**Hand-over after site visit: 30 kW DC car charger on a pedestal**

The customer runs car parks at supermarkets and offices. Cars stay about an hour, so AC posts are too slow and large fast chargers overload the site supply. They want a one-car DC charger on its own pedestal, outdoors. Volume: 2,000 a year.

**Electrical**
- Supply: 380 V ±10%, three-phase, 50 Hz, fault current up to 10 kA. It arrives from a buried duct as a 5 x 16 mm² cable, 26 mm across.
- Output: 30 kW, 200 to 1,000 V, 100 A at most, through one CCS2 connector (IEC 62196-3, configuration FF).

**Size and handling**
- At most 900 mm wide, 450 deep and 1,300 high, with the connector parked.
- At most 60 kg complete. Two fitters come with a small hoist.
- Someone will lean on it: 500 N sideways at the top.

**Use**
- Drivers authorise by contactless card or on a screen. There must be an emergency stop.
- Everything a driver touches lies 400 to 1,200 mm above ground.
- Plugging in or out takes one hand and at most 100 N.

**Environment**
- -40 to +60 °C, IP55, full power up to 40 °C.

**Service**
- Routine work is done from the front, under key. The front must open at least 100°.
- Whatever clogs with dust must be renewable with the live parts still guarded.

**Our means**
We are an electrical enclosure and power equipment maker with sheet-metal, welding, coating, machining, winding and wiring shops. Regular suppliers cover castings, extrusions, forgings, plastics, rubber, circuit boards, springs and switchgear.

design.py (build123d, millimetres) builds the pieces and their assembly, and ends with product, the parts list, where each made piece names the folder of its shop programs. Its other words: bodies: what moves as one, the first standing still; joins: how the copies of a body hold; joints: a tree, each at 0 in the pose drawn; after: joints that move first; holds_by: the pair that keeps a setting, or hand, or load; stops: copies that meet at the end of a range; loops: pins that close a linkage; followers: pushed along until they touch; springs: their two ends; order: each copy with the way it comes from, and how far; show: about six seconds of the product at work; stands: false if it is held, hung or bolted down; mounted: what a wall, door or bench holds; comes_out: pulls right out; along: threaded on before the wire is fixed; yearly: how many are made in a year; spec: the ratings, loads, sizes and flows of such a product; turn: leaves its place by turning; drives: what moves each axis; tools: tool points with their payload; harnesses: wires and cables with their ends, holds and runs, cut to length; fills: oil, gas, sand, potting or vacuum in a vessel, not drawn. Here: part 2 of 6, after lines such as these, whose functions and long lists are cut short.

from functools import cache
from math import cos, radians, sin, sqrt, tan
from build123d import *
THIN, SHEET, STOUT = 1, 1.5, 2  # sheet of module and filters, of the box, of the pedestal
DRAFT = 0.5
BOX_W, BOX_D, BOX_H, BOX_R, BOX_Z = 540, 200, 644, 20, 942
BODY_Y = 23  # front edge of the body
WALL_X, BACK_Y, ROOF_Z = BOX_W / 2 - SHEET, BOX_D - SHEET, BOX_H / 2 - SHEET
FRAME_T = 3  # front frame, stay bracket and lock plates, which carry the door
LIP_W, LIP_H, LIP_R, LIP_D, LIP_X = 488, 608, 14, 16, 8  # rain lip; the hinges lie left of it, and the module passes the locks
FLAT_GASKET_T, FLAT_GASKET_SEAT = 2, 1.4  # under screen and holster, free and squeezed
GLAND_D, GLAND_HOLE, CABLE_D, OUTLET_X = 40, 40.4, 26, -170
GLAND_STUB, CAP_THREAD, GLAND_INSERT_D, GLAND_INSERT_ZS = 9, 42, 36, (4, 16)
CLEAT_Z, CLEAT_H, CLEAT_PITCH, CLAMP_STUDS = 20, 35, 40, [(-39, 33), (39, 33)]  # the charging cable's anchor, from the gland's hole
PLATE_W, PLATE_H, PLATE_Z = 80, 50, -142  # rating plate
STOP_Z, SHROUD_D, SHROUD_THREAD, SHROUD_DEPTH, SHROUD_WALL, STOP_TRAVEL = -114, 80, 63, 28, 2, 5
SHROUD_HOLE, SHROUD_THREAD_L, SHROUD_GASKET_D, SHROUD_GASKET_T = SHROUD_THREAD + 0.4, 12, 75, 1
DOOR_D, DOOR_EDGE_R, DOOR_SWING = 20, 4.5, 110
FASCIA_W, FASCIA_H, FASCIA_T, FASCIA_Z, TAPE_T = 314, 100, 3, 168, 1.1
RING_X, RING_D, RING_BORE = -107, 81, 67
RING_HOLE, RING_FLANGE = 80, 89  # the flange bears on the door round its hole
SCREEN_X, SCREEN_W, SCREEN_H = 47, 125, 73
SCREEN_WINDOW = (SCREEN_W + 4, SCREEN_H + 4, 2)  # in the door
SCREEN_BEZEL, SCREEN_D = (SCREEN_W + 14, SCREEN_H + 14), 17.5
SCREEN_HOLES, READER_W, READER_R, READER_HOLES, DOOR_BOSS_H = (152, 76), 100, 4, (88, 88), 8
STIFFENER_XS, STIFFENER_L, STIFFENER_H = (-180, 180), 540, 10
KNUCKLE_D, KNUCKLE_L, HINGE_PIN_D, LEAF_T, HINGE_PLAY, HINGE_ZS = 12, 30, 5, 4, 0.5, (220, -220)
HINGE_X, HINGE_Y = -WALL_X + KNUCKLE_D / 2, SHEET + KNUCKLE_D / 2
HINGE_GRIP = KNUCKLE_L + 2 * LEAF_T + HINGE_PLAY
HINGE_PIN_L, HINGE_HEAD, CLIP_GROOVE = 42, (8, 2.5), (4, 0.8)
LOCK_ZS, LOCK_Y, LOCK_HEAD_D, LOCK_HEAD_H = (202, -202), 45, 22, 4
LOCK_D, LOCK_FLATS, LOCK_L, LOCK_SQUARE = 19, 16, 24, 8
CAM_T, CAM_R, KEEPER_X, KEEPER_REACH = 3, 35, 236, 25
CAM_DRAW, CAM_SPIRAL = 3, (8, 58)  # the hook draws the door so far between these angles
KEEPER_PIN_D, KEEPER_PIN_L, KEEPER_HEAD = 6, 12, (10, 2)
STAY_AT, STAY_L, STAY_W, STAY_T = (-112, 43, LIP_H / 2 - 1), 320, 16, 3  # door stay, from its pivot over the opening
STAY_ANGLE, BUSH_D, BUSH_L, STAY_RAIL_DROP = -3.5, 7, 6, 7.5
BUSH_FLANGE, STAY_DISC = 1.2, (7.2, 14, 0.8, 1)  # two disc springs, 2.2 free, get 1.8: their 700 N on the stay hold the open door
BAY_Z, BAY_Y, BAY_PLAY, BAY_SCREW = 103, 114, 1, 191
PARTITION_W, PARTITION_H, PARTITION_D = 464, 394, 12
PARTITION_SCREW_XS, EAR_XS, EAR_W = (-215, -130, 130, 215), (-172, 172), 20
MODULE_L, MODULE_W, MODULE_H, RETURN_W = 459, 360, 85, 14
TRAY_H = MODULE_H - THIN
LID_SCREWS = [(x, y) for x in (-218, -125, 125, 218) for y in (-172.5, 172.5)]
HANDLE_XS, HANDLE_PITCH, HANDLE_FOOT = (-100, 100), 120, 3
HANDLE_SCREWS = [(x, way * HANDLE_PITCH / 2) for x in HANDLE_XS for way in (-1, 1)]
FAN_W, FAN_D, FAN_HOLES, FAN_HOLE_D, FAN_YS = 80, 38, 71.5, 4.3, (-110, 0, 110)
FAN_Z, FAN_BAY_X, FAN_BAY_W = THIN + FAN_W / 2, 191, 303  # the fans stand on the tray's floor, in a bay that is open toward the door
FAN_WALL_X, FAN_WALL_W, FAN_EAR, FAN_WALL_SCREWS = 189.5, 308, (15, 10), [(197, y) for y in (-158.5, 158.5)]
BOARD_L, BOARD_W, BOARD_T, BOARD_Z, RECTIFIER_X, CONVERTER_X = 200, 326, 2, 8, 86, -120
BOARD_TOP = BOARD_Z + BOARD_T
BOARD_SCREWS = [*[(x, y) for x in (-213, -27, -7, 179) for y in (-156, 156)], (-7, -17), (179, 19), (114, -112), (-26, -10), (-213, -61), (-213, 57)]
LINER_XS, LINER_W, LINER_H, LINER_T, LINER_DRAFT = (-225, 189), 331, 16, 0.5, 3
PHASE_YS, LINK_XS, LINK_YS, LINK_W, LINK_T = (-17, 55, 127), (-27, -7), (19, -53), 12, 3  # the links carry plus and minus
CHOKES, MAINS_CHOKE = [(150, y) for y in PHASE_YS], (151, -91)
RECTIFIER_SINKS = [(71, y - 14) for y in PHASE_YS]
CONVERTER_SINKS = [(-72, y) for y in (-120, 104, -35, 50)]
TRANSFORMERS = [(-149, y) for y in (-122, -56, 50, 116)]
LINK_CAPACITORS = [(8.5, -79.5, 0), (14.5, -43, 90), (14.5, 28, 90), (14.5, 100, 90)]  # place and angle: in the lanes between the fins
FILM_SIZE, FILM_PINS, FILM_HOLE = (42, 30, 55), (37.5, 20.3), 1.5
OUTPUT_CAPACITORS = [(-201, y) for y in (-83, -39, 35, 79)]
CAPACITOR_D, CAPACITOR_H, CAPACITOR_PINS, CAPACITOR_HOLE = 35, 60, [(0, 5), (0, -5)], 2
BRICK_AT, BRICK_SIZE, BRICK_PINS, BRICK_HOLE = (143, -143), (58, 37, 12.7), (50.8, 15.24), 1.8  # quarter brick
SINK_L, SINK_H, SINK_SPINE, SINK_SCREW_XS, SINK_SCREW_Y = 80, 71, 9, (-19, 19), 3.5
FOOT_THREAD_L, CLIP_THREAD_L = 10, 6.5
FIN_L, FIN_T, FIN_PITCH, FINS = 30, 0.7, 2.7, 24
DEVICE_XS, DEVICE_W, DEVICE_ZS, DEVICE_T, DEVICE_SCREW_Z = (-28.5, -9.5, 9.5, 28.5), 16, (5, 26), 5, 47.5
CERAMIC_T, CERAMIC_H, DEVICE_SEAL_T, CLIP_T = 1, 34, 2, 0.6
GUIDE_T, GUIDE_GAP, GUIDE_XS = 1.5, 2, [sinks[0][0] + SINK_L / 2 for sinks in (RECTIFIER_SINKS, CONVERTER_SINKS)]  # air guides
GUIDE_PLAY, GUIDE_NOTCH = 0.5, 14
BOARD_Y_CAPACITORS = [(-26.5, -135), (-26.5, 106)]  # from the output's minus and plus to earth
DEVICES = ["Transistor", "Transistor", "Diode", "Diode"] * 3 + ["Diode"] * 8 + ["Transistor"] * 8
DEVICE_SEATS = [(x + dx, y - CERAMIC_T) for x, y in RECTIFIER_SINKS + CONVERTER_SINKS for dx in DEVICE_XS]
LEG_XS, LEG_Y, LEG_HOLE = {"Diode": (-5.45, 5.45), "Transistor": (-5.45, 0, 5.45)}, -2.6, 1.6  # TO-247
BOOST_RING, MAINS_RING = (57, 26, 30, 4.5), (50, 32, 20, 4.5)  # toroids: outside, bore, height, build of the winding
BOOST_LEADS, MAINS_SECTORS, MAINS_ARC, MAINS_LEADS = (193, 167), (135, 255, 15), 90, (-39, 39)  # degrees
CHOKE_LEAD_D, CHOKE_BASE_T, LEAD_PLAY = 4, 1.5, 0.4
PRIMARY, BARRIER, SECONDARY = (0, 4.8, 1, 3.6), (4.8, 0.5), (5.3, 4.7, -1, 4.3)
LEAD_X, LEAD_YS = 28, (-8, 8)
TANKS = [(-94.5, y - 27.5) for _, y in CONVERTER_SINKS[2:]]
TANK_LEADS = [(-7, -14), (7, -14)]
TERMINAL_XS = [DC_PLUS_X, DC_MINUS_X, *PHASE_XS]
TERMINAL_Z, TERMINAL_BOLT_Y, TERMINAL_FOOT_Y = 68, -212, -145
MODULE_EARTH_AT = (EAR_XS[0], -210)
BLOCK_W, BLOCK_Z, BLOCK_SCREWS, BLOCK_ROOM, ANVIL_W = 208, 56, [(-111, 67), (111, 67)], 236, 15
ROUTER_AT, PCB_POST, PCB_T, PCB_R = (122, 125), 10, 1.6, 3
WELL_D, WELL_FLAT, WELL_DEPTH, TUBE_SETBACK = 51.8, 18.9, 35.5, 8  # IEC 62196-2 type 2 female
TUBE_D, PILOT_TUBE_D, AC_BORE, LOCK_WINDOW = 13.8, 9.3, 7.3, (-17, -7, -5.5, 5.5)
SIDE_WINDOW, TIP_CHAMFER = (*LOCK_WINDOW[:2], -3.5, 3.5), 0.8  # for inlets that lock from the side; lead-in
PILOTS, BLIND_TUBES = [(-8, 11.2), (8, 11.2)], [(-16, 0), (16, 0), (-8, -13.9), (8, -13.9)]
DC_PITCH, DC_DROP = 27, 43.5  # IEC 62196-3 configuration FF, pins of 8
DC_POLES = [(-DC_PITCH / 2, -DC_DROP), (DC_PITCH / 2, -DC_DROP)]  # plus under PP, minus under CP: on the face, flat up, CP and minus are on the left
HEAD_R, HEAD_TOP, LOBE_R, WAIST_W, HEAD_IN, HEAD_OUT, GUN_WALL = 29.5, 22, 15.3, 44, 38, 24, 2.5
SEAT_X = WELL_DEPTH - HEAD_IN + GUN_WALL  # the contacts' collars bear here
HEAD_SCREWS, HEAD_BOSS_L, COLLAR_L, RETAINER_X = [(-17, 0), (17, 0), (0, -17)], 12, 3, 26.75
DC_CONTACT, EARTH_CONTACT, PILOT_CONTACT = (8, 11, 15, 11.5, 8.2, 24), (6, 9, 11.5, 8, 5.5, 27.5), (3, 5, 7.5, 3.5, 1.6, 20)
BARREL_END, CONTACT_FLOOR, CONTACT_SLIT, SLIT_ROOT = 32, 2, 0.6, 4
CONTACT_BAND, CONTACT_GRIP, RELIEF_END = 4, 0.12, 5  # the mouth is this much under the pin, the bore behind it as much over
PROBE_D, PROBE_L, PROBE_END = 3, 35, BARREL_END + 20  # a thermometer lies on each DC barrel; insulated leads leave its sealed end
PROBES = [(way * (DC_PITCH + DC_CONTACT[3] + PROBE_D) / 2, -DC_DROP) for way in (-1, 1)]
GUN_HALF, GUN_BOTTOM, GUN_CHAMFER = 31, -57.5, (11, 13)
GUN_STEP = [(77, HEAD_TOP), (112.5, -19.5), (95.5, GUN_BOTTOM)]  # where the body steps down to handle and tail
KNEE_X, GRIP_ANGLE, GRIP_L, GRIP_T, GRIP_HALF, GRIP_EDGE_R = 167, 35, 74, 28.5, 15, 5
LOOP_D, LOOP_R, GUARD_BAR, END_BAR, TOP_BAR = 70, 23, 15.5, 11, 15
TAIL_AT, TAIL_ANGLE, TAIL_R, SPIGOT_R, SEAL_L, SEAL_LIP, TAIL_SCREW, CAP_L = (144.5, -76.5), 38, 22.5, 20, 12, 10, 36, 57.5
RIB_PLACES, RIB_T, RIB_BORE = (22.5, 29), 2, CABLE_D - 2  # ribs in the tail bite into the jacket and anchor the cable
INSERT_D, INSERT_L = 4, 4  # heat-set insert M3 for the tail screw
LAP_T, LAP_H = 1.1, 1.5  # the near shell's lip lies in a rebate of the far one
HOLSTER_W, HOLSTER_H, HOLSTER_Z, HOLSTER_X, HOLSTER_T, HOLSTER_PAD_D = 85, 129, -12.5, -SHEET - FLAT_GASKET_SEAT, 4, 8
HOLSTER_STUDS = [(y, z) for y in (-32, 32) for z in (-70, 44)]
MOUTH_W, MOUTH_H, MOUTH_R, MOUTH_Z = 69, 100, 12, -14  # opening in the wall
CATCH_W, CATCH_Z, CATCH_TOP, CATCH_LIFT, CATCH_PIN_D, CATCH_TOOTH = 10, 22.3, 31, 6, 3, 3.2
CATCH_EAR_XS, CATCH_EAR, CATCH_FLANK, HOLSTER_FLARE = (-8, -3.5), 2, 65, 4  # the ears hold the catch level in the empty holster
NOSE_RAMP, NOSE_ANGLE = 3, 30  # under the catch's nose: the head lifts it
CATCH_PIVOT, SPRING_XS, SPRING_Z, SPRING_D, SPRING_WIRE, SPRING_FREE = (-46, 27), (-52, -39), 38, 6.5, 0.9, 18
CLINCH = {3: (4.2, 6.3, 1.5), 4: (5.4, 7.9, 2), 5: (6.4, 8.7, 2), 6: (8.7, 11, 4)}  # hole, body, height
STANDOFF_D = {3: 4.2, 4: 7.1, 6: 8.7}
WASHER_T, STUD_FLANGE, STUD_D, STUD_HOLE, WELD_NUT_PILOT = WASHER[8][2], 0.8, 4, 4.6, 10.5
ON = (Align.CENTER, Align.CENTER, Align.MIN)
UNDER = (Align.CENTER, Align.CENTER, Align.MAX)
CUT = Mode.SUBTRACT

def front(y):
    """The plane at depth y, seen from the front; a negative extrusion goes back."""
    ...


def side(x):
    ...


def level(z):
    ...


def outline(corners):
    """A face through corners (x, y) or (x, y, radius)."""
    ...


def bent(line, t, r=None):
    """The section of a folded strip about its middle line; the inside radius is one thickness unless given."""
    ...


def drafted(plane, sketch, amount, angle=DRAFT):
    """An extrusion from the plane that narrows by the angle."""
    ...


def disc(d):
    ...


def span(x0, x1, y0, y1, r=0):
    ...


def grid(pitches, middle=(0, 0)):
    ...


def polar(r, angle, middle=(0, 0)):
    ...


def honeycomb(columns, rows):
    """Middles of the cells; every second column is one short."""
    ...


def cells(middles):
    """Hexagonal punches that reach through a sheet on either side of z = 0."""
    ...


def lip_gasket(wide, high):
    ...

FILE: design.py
def make_clamp_bracket():
    """Bridges the outlet gland's nut; the cleat on it takes the pull and twist of the charging cable."""
    web, mid, (x, y) = (CLEAT_H + STOUT) / 2, STOUT / 2, CLAMP_STUDS[1]
    with BuildPart() as bracket:
        extrude(Plane.YZ * bent([(y + 9, mid), (web, mid), (web, CLEAT_Z + 9)], STOUT), x + 9, both=True)
        extrude(front(0) * span(-27, 27, -GLAND_STUB, GLAND_STUB, 3), -2 * y, mode=CUT)
        with Locations(CLAMP_STUDS):
            Hole(STUD_HOLE / 2)
        with Locations(front(web) * Pos(0, CLEAT_Z)), GridLocations(CLEAT_PITCH, 0, 2, 1):
            Hole(CLINCH[5][0] / 2)
    return bracket.part


def make_rating_plate():
    with BuildPart() as plate:
        with BuildSketch():
            RectangleRounded(PLATE_W, PLATE_H, 3)
        extrude(amount=SHEET)
    return plate.part


def make_stop_shroud():
    outer, inner, lean = SHROUD_THREAD / 2, SHROUD_THREAD / 2 - SHROUD_WALL - 0.4, SHROUD_DEPTH * tan(radians(2))
    floor, hole = -SHROUD_DEPTH - SHROUD_WALL, 11.2  # 22 mm hole
    recess, seat = SHROUD_GASKET_D / 2 + 0.5, 0.7 * SHROUD_GASKET_T
    face = seat + SHROUD_WALL
    with BuildPart() as shroud:
        section = outline([(inner, face, 2.5), (SHROUD_D / 2, face, 1), (SHROUD_D / 2, 0), (recess, 0), (recess, seat, 0.5),
                           (outer, seat, 0.5), (outer, -SHROUD_THREAD_L), (outer - 1, -SHROUD_THREAD_L - 1),
                           (outer - 0.5 - lean, floor, 3), (hole, floor), (hole, -SHROUD_DEPTH), (inner - lean, -SHROUD_DEPTH, 1)])
        revolve(Plane.XZ * section, Axis.Z)
    return shroud.part


def make_shroud_gasket():
    with BuildPart() as gasket:
        Cylinder(SHROUD_GASKET_D / 2, SHROUD_GASKET_T, align=ON)
        Hole(SHROUD_HOLE / 2)
    return gasket.part


# ---- Door

def make_door():
    with BuildPart() as door:
        with BuildSketch():
            RectangleRounded(BOX_W, BOX_H, BOX_R)
        extrude(amount=-DOOR_D)
        fillet(door.edges().group_by(Axis.Z)[-1], DOOR_EDGE_R)
        offset(amount=-SHEET, openings=door.faces().sort_by(Axis.Z)[0])
        with BuildSketch():
            with Locations((RING_X, FASCIA_Z)):
                Circle(RING_HOLE / 2)
            with Locations((SCREEN_X, FASCIA_Z)):
                RectangleRounded(*SCREEN_WINDOW)
        extrude(amount=-SHEET, mode=CUT)
    return door.part


def make_door_stiffener():
    low, high = THIN / 2, STIFFENER_H - THIN / 2
    with BuildPart() as stiffener:
        extrude(Plane.XZ * bent([(-20, low), (-12, low), (-12, high), (12, high), (12, low), (20, low)], THIN), STIFFENER_L / 2, both=True)
    return stiffener.part


def make_door_gasket():
    return lip_gasket(LIP_W, LIP_H)


def make_fascia():
    with BuildPart() as fascia:
        with BuildSketch():
            SlotOverall(FASCIA_W, FASCIA_H)
            with Locations((RING_X, 0)):
                Circle(RING_D / 2 + 0.1, mode=CUT)
            with Locations((SCREEN_X, 0)):
                Rectangle(SCREEN_W + 0.6, SCREEN_H + 0.6, mode=CUT)
        extrude(amount=FASCIA_T)
    return fascia.part


def make_fascia_tape():
    with BuildPart() as tape:
        with BuildSketch():
            SlotOverall(FASCIA_W - 1, FASCIA_H - 1)
            with Locations((RING_X, 0)):
                Circle(RING_FLANGE / 2 + 0.5, mode=CUT)
            with Locations((SCREEN_X, 0)):
                Rectangle(SCREEN_W + 0.6, SCREEN_H + 0.6, mode=CUT)
        extrude(amount=TAPE_T)
    return tape.part


def make_screen_gasket():
    with BuildPart() as gasket:
        with BuildSketch():
            RectangleRounded(*SCREEN_BEZEL, 2)
            Rectangle(SCREEN_W, SCREEN_H, mode=CUT)
        extrude(amount=-FLAT_GASKET_T)
    return gasket.part


def make_light_ring():
    """A diffuser whose flange lies between door and fascia; its hollow crest stands flush in the fascia's hole."""
    outer, inner, flange = RING_D / 2, RING_BORE / 2, RING_FLANGE / 2
    with BuildPart() as ring:
        section = outline([(0, 0), (inner, 0), (inner + 0.1, FASCIA_T), (outer - 0.1, FASCIA_T), (outer, 0), (flange, 0), (flange - 0.1, -TAPE_T),
                           (outer - 1.9, -TAPE_T), (outer - 2.1, 1), (inner + 2.1, 1), (inner + 1.9, -2), (0, -2)])
        revolve(Plane.XZ * section, Axis.Z)
    return ring.part


def make_reader_cover():
    with BuildPart() as cover:
        Cylinder(RING_BORE / 2 - 0.1, FASCIA_T, align=ON)
    return cover.part


def make_reader_board():
    with BuildPart() as board:
        with BuildSketch():
            RectangleRounded(READER_W, READER_W, READER_R)
            with Locations(grid(READER_HOLES)):
                Circle(1.6, mode=CUT)
        extrude(amount=PCB_T)
    return board.part


def make_hinge_leaf():
    """Hooked so that the door's rim swings in behind the pin; the stay stops it short of the slanted edge."""
    eye, frame, lip, slant = KNUCKLE_D / 2 - 0.5, BODY_Y - HINGE_Y, LIP_X - LIP_W / 2 - HINGE_X, radians(DOOR_SWING + 3)
    stop = [(x, (KNUCKLE_D / 2 + x * cos(slant)) / sin(slant)) for x in (15.2, 6)]
    with BuildPart() as leaf:
        with BuildSketch():
            Circle(eye)
            add(outline([(0, -eye), (21, -eye, 3), (21, 3, 1), (lip, 3), (lip, frame), (15.2, frame), *stop, (0, eye - 1)]))
            Circle(HINGE_PIN_D / 2 + 0.1, mode=CUT)
        extrude(amount=LEAF_T)
    return leaf.part


def make_hinge_knuckle():
    with BuildPart() as knuckle:
        Cylinder(KNUCKLE_D / 2, KNUCKLE_L)
        Hole(HINGE_PIN_D / 2 + 0.05)
        chamfer(knuckle.edges().group_by(Axis.Z)[-1], 0.4)
    return knuckle.part


def make_hinge_pin():
    shank, groove = HINGE_PIN_D / 2 - 0.05, -HINGE_GRIP - 0.2
    (head, high), (neck, wide) = HINGE_HEAD, CLIP_GROOVE  # for a DIN 6799 clip
    with BuildPart() as pin:
        section = outline([(0, high), (head / 2, high), (head / 2, 0), (shank, 0), (shank, groove), (neck / 2, groove), (neck / 2, groove - wide),
                           (shank, groove - wide), (shank, 1 - HINGE_PIN_L), (shank - 0.5, -HINGE_PIN_L), (0, -HINGE_PIN_L)])
        revolve(Plane.XZ * section, Axis.Z)
    return pin.part


def make_stay_bracket():
    wall, mid = BODY_Y + FRAME_T - STAY_AT[1], FRAME_T / 2
    with BuildPart() as bracket:
        extrude(Plane.YZ * bent([(wall + mid, ROOF_Z - STAY_AT[2]), (wall + mid, mid), (10, mid)], FRAME_T), 30, both=True)
        Hole(CLINCH[5][0] / 2)
    return bracket.part


def make_stay_bush():
    with BuildPart() as bush:
        Cylinder(BUSH_D / 2, BUSH_L, align=UNDER)
        Cylinder(BUSH_D / 2 + 2, BUSH_FLANGE, align=UNDER)
        Hole(2.55)
    return bush.part


def make_stay_spring():
    bore, d, t, high = STAY_DISC
    with BuildPart() as spring:
        revolve(Plane.XZ * outline([(d / 2, 0), (d / 2, t), (bore / 2, high), (bore / 2, high - t)]), Axis.Z)
    return spring.part


def make_door_stay():
    with BuildPart() as stay:
        with BuildSketch():
            with Locations((STAY_L / 2, 0)):
                SlotCenterToCenter(STAY_L, STAY_W)
            Circle(BUSH_D / 2 + 0.15, mode=CUT)
            with Locations((STAY_L, 0)):
                Circle(KEEPER_PIN_D / 2 + 0.05, mode=CUT)
        extrude(amount=STAY_T)
    return stay.part


def make_stay_rail():
    """The stay's pin is captive in the slot, whose end stops the open door."""
    skin, mid, slot = SHEET - STAY_AT[1], SHEET / 2, KEEPER_PIN_D + 0.4
    shut, y = polar(STAY_L, STAY_ANGLE)
    pivot = Vector(STAY_AT[0] - HINGE_X, STAY_AT[1] - HINGE_Y)
    swung = pivot.rotate(Axis.Z, DOOR_SWING) - pivot  # the pivot, seen from the open door
    first, last = swung.X + sqrt(STAY_L ** 2 - (swung.Y - y) ** 2) + (slot - KEEPER_PIN_D) / 2, round(shut) + 3
    start, end = round(first) - 15, last + 12
    with BuildPart() as rail:
        extrude(side(start) * bent([(skin + mid, -18), (skin + mid, -mid), (y + 11, -mid)], SHEET), end - start, dir=(1, 0, 0))
        with BuildSketch():
            with Locations(((first + last) / 2, y)):
                SlotCenterToCenter(last - first, slot)
        extrude(amount=-SHEET, mode=CUT)
    return rail.part


def make_keeper():
    pin = LOCK_Y - KEEPER_REACH - SHEET
    with BuildPart() as keeper:
        extrude(bent([(-16, STOUT / 2), (STOUT / 2, STOUT / 2), (STOUT / 2, pin + 9)], STOUT), 15, both=True)
        with Locations(side(0) * Pos(pin, 0)):
            Hole(KEEPER_PIN_D / 2 + 0.05)
    return keeper.part


def keeper_pin_section():
    shank, (head, high) = KEEPER_PIN_D / 2, KEEPER_HEAD
    return [(0, high), (head / 2, high), (head / 2, 0), (shank, 0), (shank, 1 - KEEPER_PIN_L), (shank - 0.5, -KEEPER_PIN_L), (0, -KEEPER_PIN_L)]


def make_keeper_pin():
    """Welded to a keeper under its head, and into the door stay by its tip."""
    with BuildPart() as pin:
        revolve(Plane.XZ * outline(keeper_pin_section()), Axis.Z)
    return pin.part


def make_lock_cam():
    """A hook that swings up round the keeper pin; its spiral edge draws the door onto the gasket."""
    def ahead(r, angle):
        return polar(r, 180 - angle)

    slot = KEEPER_PIN_D + 0.4
    middle, (home, tip) = KEEPER_REACH + (KEEPER_PIN_D - slot) / 2, CAM_SPIRAL
    spiral = [ahead(middle + slot / 2 + share * CAM_DRAW, home + share * (tip - home)) for share in (-0.1, 0.5, 1.1)]
    with BuildPart() as cam:
        with BuildSketch():
            add(outline([(0, 9), ahead(CAM_R + 12, tip), ahead(CAM_R + 12, home), ahead(CAM_R + 12, -24), (0, -9)]))
            Circle(CAM_R, mode=Mode.INTERSECT)
            Circle(10)
            SlotArc(Edge.make_three_point_arc(ahead(middle, -2), ahead(middle, 30), ahead(middle, tip + 10)), slot, mode=CUT)
            with BuildLine():
                ThreePointArc(*spiral)
                Polyline(spiral[-1], ahead(middle, tip + 15), ahead(middle, (home + tip) / 2), ahead(middle, home), spiral[0])
            make_face(mode=CUT)
            Rectangle(LOCK_SQUARE + 0.1, LOCK_SQUARE + 0.1, mode=CUT)
        extrude(amount=-CAM_T)
    return cam.part


def double_d(d, flats):
    with BuildSketch() as sketch:
        Circle(d / 2)
        Rectangle(flats, d, mode=Mode.INTERSECT)
    return sketch.sketch


# ---- Connector and holster

def two_lobes(grow=0):
    """The outline of the CCS2 head."""
    with BuildSketch() as sketch:
        Circle(HEAD_R + grow)
        add(span(-40, 40, HEAD_TOP + grow, 40), mode=CUT)
        with Locations((0, -DC_DROP)):
            SlotCenterToCenter(DC_PITCH, 2 * (LOBE_R + grow))
        add(span(-WAIST_W / 2 - grow, WAIST_W / 2 + grow, -DC_DROP, 0))
    return sketch.sketch


def peg(x, at, d, length, angle=DRAFT):
    """A drafted round along the connector's axis, from x."""
    return drafted(side(x).shift_origin((x, *at)), disc(d), length, angle)


def side_window(way, deep):
    with BuildPart() as window:
        extrude(front(way * (WELL_D / 2 - 1)) * span(*SIDE_WINDOW), -way * deep)
    return window.part


def make_connector_head():
    tip, floor, lobe = -HEAD_IN, WELL_DEPTH - HEAD_IN, LOBE_R - GUN_WALL - 0.3
    shank = HEAD_OUT + HEAD_IN - TIP_CHAMFER
    with BuildPart() as head:
        add(drafted(side(HEAD_OUT), two_lobes(), -shank))
        add(drafted(side(HEAD_OUT - shank), two_lobes(-shank * tan(radians(DRAFT))), -TIP_CHAMFER, 45))
        add(drafted(side(HEAD_OUT), two_lobes(-GUN_WALL), SEAT_X - HEAD_OUT), mode=CUT)
        with BuildSketch(mode=Mode.PRIVATE) as well:
            Circle(WELL_D / 2 + 0.15)
            add(span(-40, 40, WELL_FLAT + 0.15, 40), mode=CUT)
        add(drafted(side(tip), well.sketch, WELL_DEPTH), mode=CUT)
        chamfer(head.faces().sort_by(Axis.X)[0].inner_wires()[0].edges(), TIP_CHAMFER)
        with BuildSketch(mode=Mode.PRIVATE) as room:
            with Locations((0, -DC_DROP)):
                SlotCenterToCenter(DC_PITCH, 2 * lobe)
            add(span(2.8 - WAIST_W / 2, WAIST_W / 2 - 2.8, -DC_DROP, -23.5))
            Circle(WELL_D / 2 + 2.2, mode=CUT)
        add(drafted(side(SEAT_X), room.sketch, tip + GUN_WALL - SEAT_X), mode=CUT)
        for at, d, contact in [((0, 0), TUBE_D, EARTH_CONTACT), *[(p, PILOT_TUBE_D, PILOT_CONTACT) for p in PILOTS]]:
            add(peg(floor, at, d + 0.2, TUBE_SETBACK - WELL_DEPTH))
            add(peg(SEAT_X, at, contact[1] + 0.7, tip + TUBE_SETBACK + 2 - SEAT_X), mode=CUT)
            add(peg(tip + TUBE_SETBACK, at, contact[0] + 1.6, 2, 15), mode=CUT)
        for at in BLIND_TUBES:  # the AC places hold no contacts, and sheathe the inlet's pins
            add(peg(floor, at, TUBE_D + 0.2, TUBE_SETBACK - WELL_DEPTH))
            add(peg(tip + TUBE_SETBACK, at, AC_BORE, WELL_DEPTH - TUBE_SETBACK), mode=CUT)
        for at in DC_POLES:
            add(peg(tip + GUN_WALL, at, DC_CONTACT[1] + 5, SEAT_X - tip - GUN_WALL))
            add(peg(SEAT_X, at, DC_CONTACT[1] + 0.8, tip + GUN_WALL - SEAT_X), mode=CUT)
            add(peg(tip, at, DC_CONTACT[0] + 2, GUN_WALL, 15), mode=CUT)
        for at in HEAD_SCREWS:
            add(peg(SEAT_X, at, 7.5, HEAD_BOSS_L))
            add(peg(SEAT_X + HEAD_BOSS_L, at, 2.9, -HEAD_BOSS_L), mode=CUT)
        extrude(level(WELL_FLAT - 1) * span(*LOCK_WINDOW), 5, mode=CUT)  # window for the car's lock pin and the holster's catch
        for way in (1, -1):
            add(side_window(way, 6), mode=CUT)
    return head.part


def socket_contact(pin, body, collar, barrel, bore, reach):
    """A slit socket whose fingers the pin spreads, with a collar at z = 0 and a crimp barrel behind it."""
    end, mouth, relief = BARREL_END - SEAT_X, (pin - CONTACT_GRIP) / 2, (pin + CONTACT_GRIP) / 2
    with BuildPart() as contact:
        section = outline([(0, -CONTACT_FLOOR), (mouth, -CONTACT_FLOOR), (mouth, -RELIEF_END), (relief, -RELIEF_END), (relief, CONTACT_BAND - reach),
                           (mouth, CONTACT_BAND - reach), (mouth, 0.5 - reach), (mouth + 0.5, -reach), (body / 2, -reach), (body / 2, 0),
                           (collar / 2, 0), (collar / 2, COLLAR_L), (barrel / 2, COLLAR_L), (barrel / 2, end), (bore / 2, end),
                           (bore / 2, end - 2 * pin), (0, end - 2 * pin)])
        revolve(Plane.XZ * section, Axis.Z)
        with Locations(Pos(0, 0, -reach), Pos(0, 0, -reach) * Rot(0, 0, 90)):
            Box(body, CONTACT_SLIT, reach - SLIT_ROOT, align=ON, mode=CUT)
    return contact.part


def make_dc_contact():
    return socket_contact(*DC_CONTACT)


def make_earth_contact():
    return socket_contact(*EARTH_CONTACT)


def make_pilot_contact():
    return socket_contact(*PILOT_CONTACT)


def gun_section(inset):
    """Half the body across: round shoulder, flat cheek, chamfered belly."""
    lean, r, top, bottom = tan(radians(2 * DRAFT)), GUN_HALF - inset, HEAD_TOP - inset, GUN_BOTTOM + inset
    belly = GUN_HALF - GUN_CHAMFER[0] - inset / 2
    return [(0, bottom), (belly, bottom + belly * lean, 4 - inset), (r, GUN_BOTTOM + GUN_CHAMFER[1] + inset / 3, 4 - inset),
            (r, top - r * lean, 19 - inset), (0, top)]


def make_contact_retainer():
    half = gun_section(GUN_WALL + 0.6)[1:-1]
    back, cup = RETAINER_X + GUN_WALL, SEAT_X + HEAD_BOSS_L
    with BuildPart() as retainer:
        extrude(side(RETAINER_X) * outline(half + [(-y, z, r) for y, z, r in half[::-1]]), GUN_WALL)
        for at in PROBES:
            add(peg(RETAINER_X, at, PROBE_D + 3.3, SEAT_X + COLLAR_L - RETAINER_X))
        for places, contact in (([(0, 0)], EARTH_CONTACT), (PILOTS, PILOT_CONTACT), (DC_POLES, DC_CONTACT)):
            for at in places:
                add(peg(RETAINER_X, at, contact[3] + 4.6, SEAT_X + COLLAR_L - RETAINER_X))
                add(peg(back, at, contact[3] + 1, SEAT_X + COLLAR_L - back), mode=CUT)
        for at in PROBES:
            add(peg(back, at, PROBE_D + 0.4, SEAT_X + COLLAR_L - back), mode=CUT)
        for at in HEAD_SCREWS:
            add(peg(RETAINER_X, at, 12, cup - RETAINER_X))
            add(peg(back, at, 8, cup + GUN_WALL - back), mode=CUT)
            add(peg(cup + GUN_WALL, at, 3.9, -GUN_WALL), mode=CUT)
    return retainer.part


def make_coding_resistor():
    """Soldered between the barrels of the earth and proximity contacts."""
    start, end = EARTH_CONTACT[3] / 2, Vector(PILOTS[0]).length - PILOT_CONTACT[3] / 2
    with BuildPart() as resistor:
        with Locations(Plane((0, 0, 0), z_dir=(0, *PILOTS[0])).offset((start + end) / 2)):
            Cylinder(0.25, end - start)
            Cylinder(0.95, 3.5)
    return resistor.part


def on_grip(along, under):
    """A point of the handle: along the grip from its knee, and under its upper edge."""
    c, s = cos(radians(GRIP_ANGLE)), sin(radians(GRIP_ANGLE))
    return (KNEE_X + along * c - under * s, HEAD_TOP - along * s - under * c)


def grip_at(z, under):
    """Where a line along the grip crosses the height z."""
    return on_grip((HEAD_TOP - z - under * cos(radians(GRIP_ANGLE))) / sin(radians(GRIP_ANGLE)), under)


def on_tail(along, over):
    """A point of the tail: along the cable from the cap's end, and over its axis."""
    c, s = cos(radians(TAIL_ANGLE)), sin(radians(TAIL_ANGLE))
    return (TAIL_AT[0] - along * c + over * s, TAIL_AT[1] + along * s + over * c)


TAIL = Plane((TAIL_AT[0], 0, TAIL_AT[1]), x_dir=(0, -1, 0), z_dir=(-cos(radians(TAIL_ANGLE)), 0, sin(radians(TAIL_ANGLE))))
SHELL_SCREWS = [(42, -22), (104, 11), on_grip(5, 16), on_grip(58, 16)]


def step_plane(a, b, y, lean):
    """The face from a to b of the side view, at y, leaning by its draft; the normal points out of the body."""
    out = Vector(a[1] - b[1], 0, b[0] - a[0]).normalized()
    return Plane((a[0], y, a[1]), z_dir=out * cos(radians(lean)) + Vector(0, sin(radians(lean)), 0))


CAP_RIM = Plane(TAIL.location.inverse() * step_plane(*GUN_STEP[1:], 0, 0).offset(0.3).location)


@cache
def gun_form(inset):
    """The far half of body, tail spigot and loop handle; with an inset, the room inside."""
    top, end, hole_top, hole_end = HEAD_TOP - inset, GRIP_L - inset, HEAD_TOP - TOP_BAR + inset, GRIP_L - END_BAR + inset
    upper, lower = GRIP_T - inset, LOOP_D - GUARD_BAR + inset
    loop = outline([(60, top), grip_at(top, inset), on_grip(end, inset), (*on_grip(end, LOOP_D - inset), LOOP_R - inset), on_grip(-75, LOOP_D - inset)])
    hole = outline([(*grip_at(hole_top, lower), 9.5 + inset), (*grip_at(hole_top, upper), 12 + inset),
                    (*on_grip(hole_end, upper), 11 + inset), (*on_grip(hole_end, lower), 11 + inset)])
    across = Plane((KNEE_X, 0, HEAD_TOP), x_dir=(0, 1, 0), z_dir=(cos(radians(GRIP_ANGLE)), 0, -sin(radians(GRIP_ANGLE))))
    with BuildPart() as handle:
        add(drafted(front(0), loop, inset - GRIP_HALF, 2 * DRAFT))
        add(drafted(front(0), hole, inset - GRIP_HALF, -2 * DRAFT), mode=CUT)
        fillet(handle.edges().group_by(Axis.Y)[-1], GRIP_EDGE_R - inset)
        with BuildSketch(across):  # the palm's side is fully rounded
            add(span(0, 20, -16.5, 5))
            with Locations((-1, -16.5)):
                Circle(17 - inset, mode=CUT)
        extrude(amount=GRIP_L + 10, both=True, mode=CUT)
        room, reach = TAIL_R + 0.8 + inset, CAP_L + 0.5 + inset
        cap = outline([on_tail(0, room), on_tail(reach, room), on_tail(reach, -room), on_tail(0, -room)])
        add(drafted(front(0), cap, -GRIP_HALF, -2 * DRAFT), mode=CUT)  # clears the tail cap
    with BuildPart() as form:
        extrude(side(HEAD_OUT - 1) * outline(gun_section(inset)), 110)
        extrude(TAIL.offset(40) * disc(2 * (TAIL_R + 0.4 - inset)), 28)
        split(bisect_by=step_plane(*GUN_STEP[:2], GUN_HALF, 14).offset(-inset), keep=Keep.BOTTOM)
        split(bisect_by=step_plane(*GUN_STEP[1:], 0, 2 * DRAFT).offset(-inset), keep=Keep.BOTTOM)
        split(bisect_by=step_plane((HEAD_OUT, GUN_BOTTOM), (HEAD_OUT, HEAD_TOP), 0, DRAFT).offset(-inset), keep=Keep.BOTTOM)
        extrude(TAIL.offset(SEAL_L) * disc(2 * (SPIGOT_R - inset)), 54.5 + inset)
        split(bisect_by=step_plane(on_tail(GUN_WALL + SEAL_L, 1), on_tail(GUN_WALL + SEAL_L, -1), 0, DRAFT).offset(-inset), keep=Keep.BOTTOM)
        split(bisect_by=front(0), keep=Keep.BOTTOM)
        add(handle.part)
    return form.part


def shell_mouth():
    """The opening behind the head; its rim is clamped between head and retainer."""
    top, bottom, lean = HEAD_TOP - 5, 5 - DC_DROP - LOBE_R, GUN_HALF * tan(radians(2 * DRAFT))
    with BuildSketch() as mouth:
        add(two_lobes(-4.8))
        add(outline([(0, bottom), (GUN_HALF, bottom + lean), (GUN_HALF, top - lean), (0, top), (-GUN_HALF, top - lean), (-GUN_HALF, bottom + lean)]),
            mode=Mode.INTERSECT)
    return mouth.sketch


@cache
def gun_shell():
    with BuildPart() as shell:
        add(gun_form(0))
        add(gun_form(GUN_WALL), mode=CUT)
        extrude(side(HEAD_OUT - 1) * shell_mouth(), GUN_WALL + 2, mode=CUT)
        extrude(TAIL.offset(SEAL_L) * disc(RIB_BORE), 3 * GUN_WALL, mode=CUT)  # the end wall is the first rib
    return shell.part


def cable_ribs():
    with BuildPart() as ribs:
        for along in RIB_PLACES:
            across = outline([on_tail(along + i * RIB_T / 2, j * SPIGOT_R) for i, j in ((-1, -1), (-1, 1), (1, 1), (1, -1))])
            add(drafted(front(0), across, -SPIGOT_R, -DRAFT))
        extrude(TAIL * disc(2 * SPIGOT_R - GUN_WALL), CAP_L, mode=Mode.INTERSECT)
        extrude(TAIL * disc(RIB_BORE), CAP_L, mode=CUT)
    return ribs.part


def parting_faces(half):
    return Sketch(half.faces().filter_by(Plane.XZ).group_by(Axis.Y)[0])


def shell_lap(wide):
    """The room where the shells meet, with the inner part of the wall."""
    room = parting_faces(gun_form(GUN_WALL)).face()
    return Face(room.outer_wire().offset_2d(wide), [w.offset_2d(-wide) for w in room.inner_wires()])


def make_far_shell():
    rebate, tail_screw = shell_lap(LAP_T + 0.1), Plane(TAIL.location * side(0).location * Pos(0, TAIL_SCREW))
    with BuildPart() as shell:
        add(gun_shell())
        add(cable_ribs())
        extrude(rebate, LAP_H + 0.2, dir=(0, 1, 0), mode=CUT)
        for x, z in SHELL_SCREWS:
            seat, cheek = front(0).shift_origin((x, 0, z)), GUN_HALF if x < GUN_STEP[0][0] else GRIP_HALF
            add(drafted(seat, disc(9.5), 1 - cheek, -DRAFT))
            add(drafted(seat.offset(-3), disc(6), -cheek, -DRAFT), mode=CUT)
            extrude(seat * disc(3.2), -3, mode=CUT)
        add(drafted(tail_screw.offset(1 - SPIGOT_R), disc(2 * INSERT_D), INSERT_L + 0.7))
        extrude(tail_screw.offset(-SPIGOT_R - 1) * disc(INSERT_D), INSERT_L + 1.5, mode=CUT)
    return shell.part


def make_near_shell():
    wall = parting_faces(gun_shell())
    lip = (wall - (wall - shell_lap(LAP_T))).faces()
    with BuildPart() as shell:
        add(gun_shell())
        extrude(lip, LAP_H, dir=(0, -1, 0))
        add(cable_ribs())
        for x, z in SHELL_SCREWS:
            seat, cheek = front(0).shift_origin((x, 0, z)), GUN_HALF if x < GUN_STEP[0][0] else GRIP_HALF
            add(drafted(seat, disc(6), 1 - cheek, -DRAFT))
            add(drafted(seat, disc(2.4), max(3 - cheek, -22)), mode=CUT)
        mirror(about=Plane.XZ, mode=Mode.REPLACE)
    return shell.part


def make_tail_cap(drilled=True):
    with BuildPart() as cap:
        add(drafted(Plane.XY, disc(2 * TAIL_R), 65, -DRAFT))
        fillet(cap.edges().sort_by(Axis.Z)[0], 1.5)
        add(drafted(level(GUN_WALL), disc(2 * SPIGOT_R - 0.2), 65, -2 * DRAFT), mode=CUT)
        Hole(CABLE_D / 2 + 0.5)
        split(bisect_by=CAP_RIM, keep=Keep.TOP)
        split(bisect_by=level(CAP_L), keep=Keep.BOTTOM)
        if drilled:
            extrude(side(0) * Pos(0, TAIL_SCREW) * disc(3.2), -2 * TAIL_R, mode=CUT)
    return cap.part


def make_cable_seal():
    inner, root, crest = CABLE_D / 2, SPIGOT_R - 2, SPIGOT_R + 1.5
    with BuildPart() as seal:
        section = outline([(inner, 0), (root, 0), (root, SEAL_LIP - 6), (crest, SEAL_LIP - 1), (crest, SEAL_LIP), (root, SEAL_LIP), (root, SEAL_L),
                           (inner, SEAL_L)])
        revolve(Plane.XZ * section, Axis.Z)
    return seal.part

def make_holster(drilled=True):
    back, half, roof = HOLSTER_X - HOLSTER_T, CATCH_W / 2 + 0.6, SPRING_Z + 8
    wide, deep = half + CATCH_EAR, CATCH_EAR_XS[0] - 1.5
    with BuildPart() as holster:
        with BuildSketch(side(back)):
            with Locations((0, HOLSTER_Z)):
                RectangleRounded(HOLSTER_W, HOLSTER_H, 8)
        extrude(amount=HOLSTER_T)
        for at in HOLSTER_STUDS:  # the nuts clamp through these pads, which set the gasket's squeeze
            add(peg(HOLSTER_X, at, HOLSTER_PAD_D, FLAT_GASKET_SEAT))
            extrude(side(back) * Pos(*at) * disc(STUD_HOLE), -back, mode=CUT)
        add(drafted(side(back), two_lobes(GUN_WALL), -HEAD_IN - GUN_WALL - back))
        add(drafted(side(back), span(-wide - GUN_WALL, wide + GUN_WALL, CATCH_Z - 2, roof + 2), deep - GUN_WALL - back))
        add(drafted(side(back), span(-half - GUN_WALL, half + GUN_WALL, CATCH_Z - 3, roof + GUN_WALL), SPRING_XS[0] - GUN_WALL - back))
        add(drafted(side(HOLSTER_X), two_lobes(), -HEAD_IN - HOLSTER_X), mode=CUT)
        add(drafted(side(HOLSTER_X), two_lobes(HOLSTER_FLARE), -HOLSTER_T - 1, 40), mode=CUT)  # lead-in
        add(drafted(side(HOLSTER_X), span(-half, half, CATCH_Z - 1, roof), SPRING_XS[0] - HOLSTER_X), mode=CUT)
        add(drafted(side(HOLSTER_X), span(-wide, wide, CATCH_TOP - CATCH_EAR, SPRING_Z), deep - HOLSTER_X), mode=CUT)  # the catch's ears rest here
        add(drafted(side(HOLSTER_X), span(-half, half, 0, CATCH_TOP), -HEAD_IN - HOLSTER_X), mode=CUT)
        add(peg(SPRING_XS[0], (0, SPRING_Z), SPRING_D - 2.2, 4, 3))
        if drilled:
            with Locations(front(0) * Pos(*CATCH_PIVOT)):
                Hole(CATCH_PIN_D / 2)
    return holster.part


def make_holster_gasket():
    with BuildPart() as gasket:
        with BuildSketch():
            with Locations((0, HOLSTER_Z)):
                RectangleRounded(HOLSTER_W, HOLSTER_H, 8)
            with Locations((0, MOUTH_Z)):
                RectangleRounded(MOUTH_W, MOUTH_H, MOUTH_R, mode=CUT)
            with Locations(HOLSTER_STUDS):
                Circle(HOLSTER_PAD_D / 2, mode=CUT)
        extrude(amount=-FLAT_GASKET_T)
    return gasket.part


def make_holster_catch():
    """A bell crank: the spring pushes its arm outward, so that the ramped tooth drops into the head's window."""
    tail, seat, half = CATCH_PIVOT[0] - 4.5, SPRING_XS[1], SPRING_D / 2 + 0.4
    root, crest = LOCK_WINDOW[0] - 0.2, CATCH_Z - CATCH_TOOTH
    tooth = [(root, CATCH_Z), (root + CATCH_TOOTH / tan(radians(CATCH_FLANK)), crest), (-13, crest), (LOCK_WINDOW[1], CATCH_Z)]
    heel = HEAD_OUT - NOSE_RAMP / tan(radians(NOSE_ANGLE))
    nose = [(heel, CATCH_Z), (HEAD_OUT, CATCH_Z + NOSE_RAMP), (HEAD_OUT, CATCH_TOP)]
    thumb_rib = [(21.5, CATCH_TOP), (17.5, CATCH_TOP + 3, 1.5), (11.5, CATCH_TOP)]
    arm = [(seat + 6, CATCH_TOP), (seat + 3, SPRING_Z + 5.5), (seat - 1.5, SPRING_Z + 5.5), (seat - 1.5, SPRING_Z + half),
           (seat, SPRING_Z + half), (seat, SPRING_Z - half), (seat - 1.5, SPRING_Z - half), (seat - 1.5, CATCH_TOP)]
    with BuildPart() as catch:
        shape = outline([(tail, CATCH_Z, 4), *tooth, *nose, *thumb_rib, *arm, (tail, CATCH_TOP, 4)])
        add(drafted(front(CATCH_W / 2), shape, CATCH_W))
        low, high = CATCH_Z + 2, CATCH_TOP - 2
        pocket = outline([(seat - 3, low, 1), (-15.7, low), (-14.2, low - 3, 1), (-8, low), (heel - 0.5, low), (HEAD_OUT - 2, low + 2), (HEAD_OUT - 2, high, 1), (20.5, high),
                          (17.3, high + 2.4, 1), (12.5, high), (seat + 4.5, high), (seat + 3.3, high + 5), (seat + 1.8, high + 5), (seat + 1.8, high),
                          (seat - 3, high, 1)])
        add(drafted(front(CATCH_W / 2), pocket, CATCH_W - 2), mode=CUT)
        extrude(front(0) * span(*CATCH_EAR_XS, CATCH_TOP - CATCH_EAR, CATCH_TOP - 0.2), CATCH_W / 2 + CATCH_EAR, both=True)
        with Locations(front(0) * Pos(*CATCH_PIVOT)):
            Hole(1.6)
    return catch.part


def make_catch_spring():
    with BuildPart() as spring:
        Cylinder(SPRING_D / 2, SPRING_XS[1] - SPRING_XS[0], align=ON)
        Hole(SPRING_D / 2 - SPRING_WIRE)
    return spring.part


# ---- Power module

def make_module_tray():
    x, y, floor, top, corner = (MODULE_L - THIN) / 2, (MODULE_W - THIN) / 2, THIN / 2, TRAY_H - THIN / 2, 2 * THIN
    lip = MODULE_W / 2 - RETURN_W
    with BuildPart() as tray:
        extrude(Plane.YZ * bent([(-lip, top), (-y, top), (-y, floor), (y, floor), (y, top), (lip, top)], THIN), MODULE_L / 2 - corner, both=True)
        extrude(Plane.XZ * bent([(-x, TRAY_H), (-x, floor), (x, floor), (x, TRAY_H)], THIN), MODULE_W / 2 - corner, both=True)
        with BuildSketch(front(-MODULE_W / 2)):
            add(span(-BLOCK_W / 2 - 0.2, BLOCK_W / 2 + 0.2, BLOCK_Z - 0.2, TRAY_H))
            add(span(-BLOCK_ROOM / 2, BLOCK_ROOM / 2, TRAY_H - 3, TRAY_H))
            with Locations(BLOCK_SCREWS):
                Circle(1.7)
        extrude(amount=-RETURN_W, mode=CUT)
        with BuildSketch():
            with Locations(BOARD_SCREWS):
                Circle(STANDOFF_D[3] / 2)
        extrude(amount=THIN, mode=CUT)
        with BuildSketch(level(TRAY_H)):
            with Locations(LID_SCREWS):
                Circle(CLINCH[3][0] / 2)
        extrude(amount=-THIN, mode=CUT)
        with BuildSketch(side(-MODULE_L / 2)):  # exhaust
            with Locations((0, 46)), GridLocations(10, 0, 34, 1):
                SlotOverall(58, 7.5, rotation=90)
        extrude(amount=THIN, mode=CUT)
        with Locations((MODULE_L / 2, 0)):
            Box(2 * corner, FAN_BAY_W, TRAY_H, align=ON, mode=CUT)
        with Locations([(x + GUIDE_T / 2, MODULE_W / 2, TRAY_H) for x in GUIDE_XS]):
            Box(GUIDE_NOTCH, 2 * RETURN_W, 3, align=UNDER, mode=CUT)  # the air guides pass the return
    return tray.part


def make_fan_wall():
    """Carries the three fans and shuts their bay; with its two screws out it is drawn forward through the partition's window."""
    x, top, (wide, long) = (MODULE_L + THIN) / 2, MODULE_H + THIN / 2, FAN_EAR
    with BuildPart() as wall:
        extrude(Plane.XZ * bent([(FAN_WALL_X, top), (x, top), (x, 0)], THIN), FAN_WALL_W / 2, both=True)
        with BuildSketch(level(MODULE_H)):
            with Locations((FAN_WALL_X + wide / 2, 0)):
                Rectangle(wide, FAN_WALL_W + 2 * long)
            with Locations(FAN_WALL_SCREWS):
                Circle(2.25, mode=CUT)
        extrude(amount=THIN)
        with BuildSketch(side(MODULE_L / 2)):
            with Locations([(y, FAN_Z) for y in FAN_YS]), GridLocations(FAN_HOLES, FAN_HOLES, 2, 2):
                Circle(2.7)
        extrude(amount=THIN, mode=CUT)
        with Locations([side(MODULE_L / 2) * Pos(y, FAN_Z) for y in FAN_YS]):  # grilles
            add(cells([p for p in honeycomb(9, 9) if Vector(*p).length < 35]), mode=CUT)
    return wall.part


def make_module_cover():
    x, y = MODULE_EARTH_AT
    with BuildPart() as cover:
        with BuildSketch():
            RectangleRounded(MODULE_L, MODULE_W, 2)
            with Locations([(x, 0) for x in EAR_XS]):
                RectangleRounded(EAR_W, PARTITION_H, 3)
            add(span(x - EAR_W / 2, x + EAR_W / 2, y - EAR_W / 2, 0, 3))  # one ear runs on as the earth tab
            add(span(FAN_BAY_X, MODULE_L, -FAN_BAY_W / 2, FAN_BAY_W / 2, 1), mode=CUT)
            with Locations((MODULE_L / 2, 0)):
                Rectangle(4 * THIN, FAN_WALL_W + 1, mode=CUT)  # for the fan wall's bend
            for places, d in (([(x, way * BAY_SCREW) for x in EAR_XS for way in (1, -1)], 4.8), (LID_SCREWS, 3.4), ([MODULE_EARTH_AT], CLINCH[5][0]),
                              (HANDLE_SCREWS + FAN_WALL_SCREWS, CLINCH[4][0])):
                with Locations(places):
                    Circle(d / 2, mode=CUT)
        extrude(amount=THIN)
    return cover.part


def make_module_handle():
    """A strap that lies flat behind the partition and rises out of its end caps when pulled."""
    with BuildPart() as handle:
        with BuildSketch():
            with GridLocations(0, HANDLE_PITCH, 1, 2):
                RectangleRounded(24, 30, 5)
        extrude(amount=7)
        fillet(handle.edges().group_by(Axis.Z)[-1], 2)
        with Locations((0, 0, HANDLE_FOOT)):
            Box(18, HANDLE_PITCH, 2.5, align=ON)
        with Locations((0, 0, HANDLE_FOOT)), GridLocations(0, HANDLE_PITCH, 1, 2):
            Hole(2.25)
            Cylinder(4.5, 5, align=ON, mode=CUT)
    return handle.part


def liner_form(inset):
    with BuildPart() as form:
        rim = span(LINER_XS[0] + inset, LINER_XS[1] - inset, inset - LINER_W / 2, LINER_W / 2 - inset, 6 - inset)
        add(drafted(level(LINER_H), rim, inset - LINER_H, LINER_DRAFT))
        fillet(form.edges().group_by(Axis.Z)[0], 2.5 - inset)
    return form.part


def make_module_liner():
    """An insulating tub under both boards; it holds their potting."""
    with BuildPart() as liner:
        add(liner_form(0))
        add(liner_form(LINER_T), mode=CUT)
        with Locations(BOARD_SCREWS):
            Hole(STANDOFF_D[3] / 2)
    return liner.part


def ring_leads(ring, angles, middle=(0, 0)):
    return [polar((ring[0] + ring[3]) / 2, angle, middle) for angle in angles]


def coil_leads(winding, middle):
    return [(middle[0] + winding[2] * LEAD_X, middle[1] + y) for y in LEAD_YS]


MAINS_ANGLES = [sector + lead for sector in MAINS_SECTORS for lead in MAINS_LEADS]
TERMINAL_FEET, LINK_FEET = [(x, TERMINAL_FOOT_Y) for x in TERMINAL_XS], [(x, y) for x in LINK_XS for y in LINK_YS]
SINK_SCREWS = [(x + dx, y + SINK_SCREW_Y) for x, y in RECTIFIER_SINKS + CONVERTER_SINKS for dx in SINK_SCREW_XS]


def power_board(middle):
    holes = [(BOARD_SCREWS + SINK_SCREWS, 3.2), (TERMINAL_FEET + LINK_FEET, CLINCH[5][0]), (grid(BRICK_PINS, BRICK_AT), BRICK_HOLE),
             ([(x + leg, y + LEG_Y) for (x, y), kind in zip(DEVICE_SEATS, DEVICES) for leg in LEG_XS[kind]], LEG_HOLE),
             ([(x + u, y + v) for x, y in OUTPUT_CAPACITORS for u, v in CAPACITOR_PINS], CAPACITOR_HOLE),
             ([pin for *at, angle in LINK_CAPACITORS for pin in grid(FILM_PINS[::-1] if angle else FILM_PINS, at)], FILM_HOLE),
             (sum((ring_leads(BOOST_RING, BOOST_LEADS, at) for at in CHOKES), ring_leads(MAINS_RING, MAINS_ANGLES, MAINS_CHOKE)), CHOKE_LEAD_D + LEAD_PLAY),
             *[([lead for at in TRANSFORMERS for lead in coil_leads(winding, at)], winding[3] + LEAD_PLAY) for winding in (PRIMARY, SECONDARY)],
             ([(x + u, y + v) for x, y in TANKS for u, v in TANK_LEADS], PRIMARY[3] + LEAD_PLAY)]
    with BuildPart() as board:
        with BuildSketch():
            RectangleRounded(BOARD_L, BOARD_W, PCB_R)
            for places, d in holes:
                if own := [(x - middle, y) for x, y in places if abs(x - middle) < BOARD_L / 2]:
                    with Locations(own):
                        Circle(d / 2, mode=CUT)
        extrude(amount=BOARD_T)
    return board.part


def make_rectifier_board():
    return power_board(RECTIFIER_X)


def make_converter_board():
    return power_board(CONVERTER_X)


def make_link_bar():
    with BuildPart() as bar:
        with BuildSketch():
            SlotCenterToCenter(LINK_XS[1] - LINK_XS[0], LINK_W)
            with GridLocations(LINK_XS[1] - LINK_XS[0], 0, 2, 1):
                Circle(2.75, mode=CUT)
        extrude(amount=LINK_T)
    return bar.part


def make_heat_sink():
    """Skived fins, the lowest just over the potting: 0.3 K/W in air at 5.5 m/s."""
    with BuildPart() as sink:
        with BuildSketch(Plane.YZ):
            add(span(0, SINK_SPINE, 0, SINK_H))
            with Locations([(SINK_SPINE + FIN_L / 2, SINK_H - FIN_T / 2 - i * FIN_PITCH) for i in range(FINS)]):
                Rectangle(FIN_L, FIN_T)
        extrude(amount=SINK_L / 2, both=True)
        with Locations([(x, SINK_SCREW_Y) for x in SINK_SCREW_XS]):
            Cylinder(1.5, FOOT_THREAD_L, align=ON, mode=CUT)
        with BuildSketch(front(0)):
            with Locations([(x, DEVICE_SCREW_Z) for x in DEVICE_XS]):
                Circle(1.5)
        extrude(amount=-CLIP_THREAD_L, mode=CUT)
    return sink.part


def air_guide(sinks, *windows):
    """A sheet from wall to wall and from the potting to the cover, bonded to the inlet ends of a row of heat sinks, so that the air takes their fins.
    A further window is (from, to, bottom, top) over the board."""
    wall, liner, floor = MODULE_W / 2 - THIN, LINER_W / 2 + GUIDE_PLAY, THIN - BOARD_TOP
    with BuildPart() as guide:
        with BuildSketch():
            add(span(GUIDE_PLAY - wall, wall - GUIDE_PLAY, floor + GUIDE_PLAY, TRAY_H - BOARD_TOP - 0.3, 1))
            add(span(-liner, liner, floor, GUIDE_GAP), mode=CUT)
            with Locations([(way * (liner - 2), floor) for way in (1, -1)]):
                RectangleRounded(4, 2 * (LINER_H + 2 * GUIDE_PLAY), 1, mode=CUT)  # over the liner's rim
            add(span(-wall, 2 + GUIDE_PLAY - wall, BLOCK_Z - 6 - BOARD_TOP, TRAY_H), mode=CUT)  # for the terminal block's flange
            for window in (*[(y + SINK_SPINE, y + SINK_SPINE + FIN_L, SINK_H - (FINS - 1) * FIN_PITCH, SINK_H - 2) for _, y in sinks], *windows):
                add(span(*window, 1), mode=CUT)
        extrude(amount=GUIDE_T)
    return guide.part


def make_rectifier_guide():
    """It clears the current sensors, a thermistor and a boss of the terminal block, and lets a little air through to fuses and relays."""
    return air_guide(RECTIFIER_SINKS, *[(y - 44, y - 26, 0, 8.5) for y in PHASE_YS], (-120, -71, 0, 20), (-MODULE_W / 2, -167.5, 53, TRAY_H))


def make_converter_guide():
    """It clears the Y capacitors and the stage link; a slot over each link bar blows on a resonant choke."""
    return air_guide(CONVERTER_SINKS, *[(y - 14, y + 14, 0, 22) for _, y in BOARD_Y_CAPACITORS], (147, 158, 0, 24), *[(y - 7, y + 7, 0, 40) for y in LINK_YS])


def make_ceramic_pad():
    with BuildPart() as pad:
        extrude(front(0) * span(-SINK_L / 2, SINK_L / 2, 1, CERAMIC_H), CERAMIC_T)
    return pad.part


def make_device_seal():
    """Resin poured on the pad round the clipped devices: it shuts in the edges of their live backs, and its foot stands in the potting."""
    with BuildPart() as seal:
        with BuildSketch():
            add(span(-SINK_L / 2, SINK_L / 2, 1, CERAMIC_H - 2, 1))
            for x in DEVICE_XS:
                add(span(x - DEVICE_W / 2, x + DEVICE_W / 2, *DEVICE_ZS), mode=CUT)
        extrude(amount=DEVICE_SEAL_T)
    return seal.part


def make_device_clip():
    """Screwed to the sink above the pad, it presses on the middle of a device."""
    foot, face, middle = -CLIP_T / 2, -CERAMIC_T - DEVICE_T, sum(DEVICE_ZS) / 2
    line = [(foot, DEVICE_SCREW_Z + 4.5), (foot, CERAMIC_H + 6), (face - 2, CERAMIC_H), (face - 2, middle + 7), (face, middle), (face - 1.5, middle - 3)]
    with BuildPart() as clip:
        extrude(Plane.YZ * bent(line, CLIP_T), 6, both=True)
        with Locations(front(0) * Pos(0, DEVICE_SCREW_Z)):
            Hole(1.6)
    return clip.part


def make_to247(kind):
    with BuildPart() as device:
        with BuildSketch(front(0)):
            add(span(-DEVICE_W / 2, DEVICE_W / 2, *DEVICE_ZS))
            with Locations((0, DEVICE_ZS[1] - 6)):
                Circle(1.8, mode=CUT)
        extrude(amount=DEVICE_T)
        with Locations([(x, LEG_Y) for x in LEG_XS[kind]]):
            Box(2.4, 0.6, DEVICE_ZS[0], align=ON)
            Box(1.2, 0.6, BOARD_T + 1.5, align=UNDER)
            Cylinder(LEG_HOLE / 2 - 0.02, BOARD_T, align=UNDER)  # the solder in the plated hole
    return device.part


def ring_section(ring, wound=False):
    outside, bore, high, build = *ring[:3], ring[3] * wound
    return Plane.XZ * span(bore / 2 - 1.4 * build, outside / 2 + build, -high / 2 - build, high / 2 + build, 2 + build)


def ring_rise(ring):
    """From the board to the middle of a toroid."""
    return CHOKE_BASE_T + ring[3] + ring[2] / 2


def ring_core(ring):
    with BuildPart() as core:
        revolve(ring_section(ring), Axis.Z)
    return core.part


def ring_winding(ring, arc, leads):
    """Turns over an arc about the x axis; the two leads go down through base and board."""
    with BuildPart() as winding:
        for wound, mode in ((True, Mode.ADD), (False, CUT)):
            revolve(Rot(0, 0, -arc / 2) * ring_section(ring, wound), Axis.Z, arc, mode=mode)
        with Locations(ring_leads(ring, leads)):
            Cylinder(CHOKE_LEAD_D / 2, ring_rise(ring) + BOARD_T + 1.5, align=UNDER)
    return winding.part


def ring_base(ring, leads):
    with BuildPart() as base:
        with BuildSketch():
            Circle(ring[0] / 2 + ring[3] + 2)
            Circle(5, mode=CUT)  # lets the potting in
            with Locations(ring_leads(ring, leads)):
                Circle((CHOKE_LEAD_D + LEAD_PLAY) / 2, mode=CUT)
        extrude(amount=CHOKE_BASE_T)
    return base.part


def make_choke_core():
    """Low-loss Fe-Si powder of permeability 60, which keeps over half of it at the crest of the mains current."""
    return ring_core(BOOST_RING)
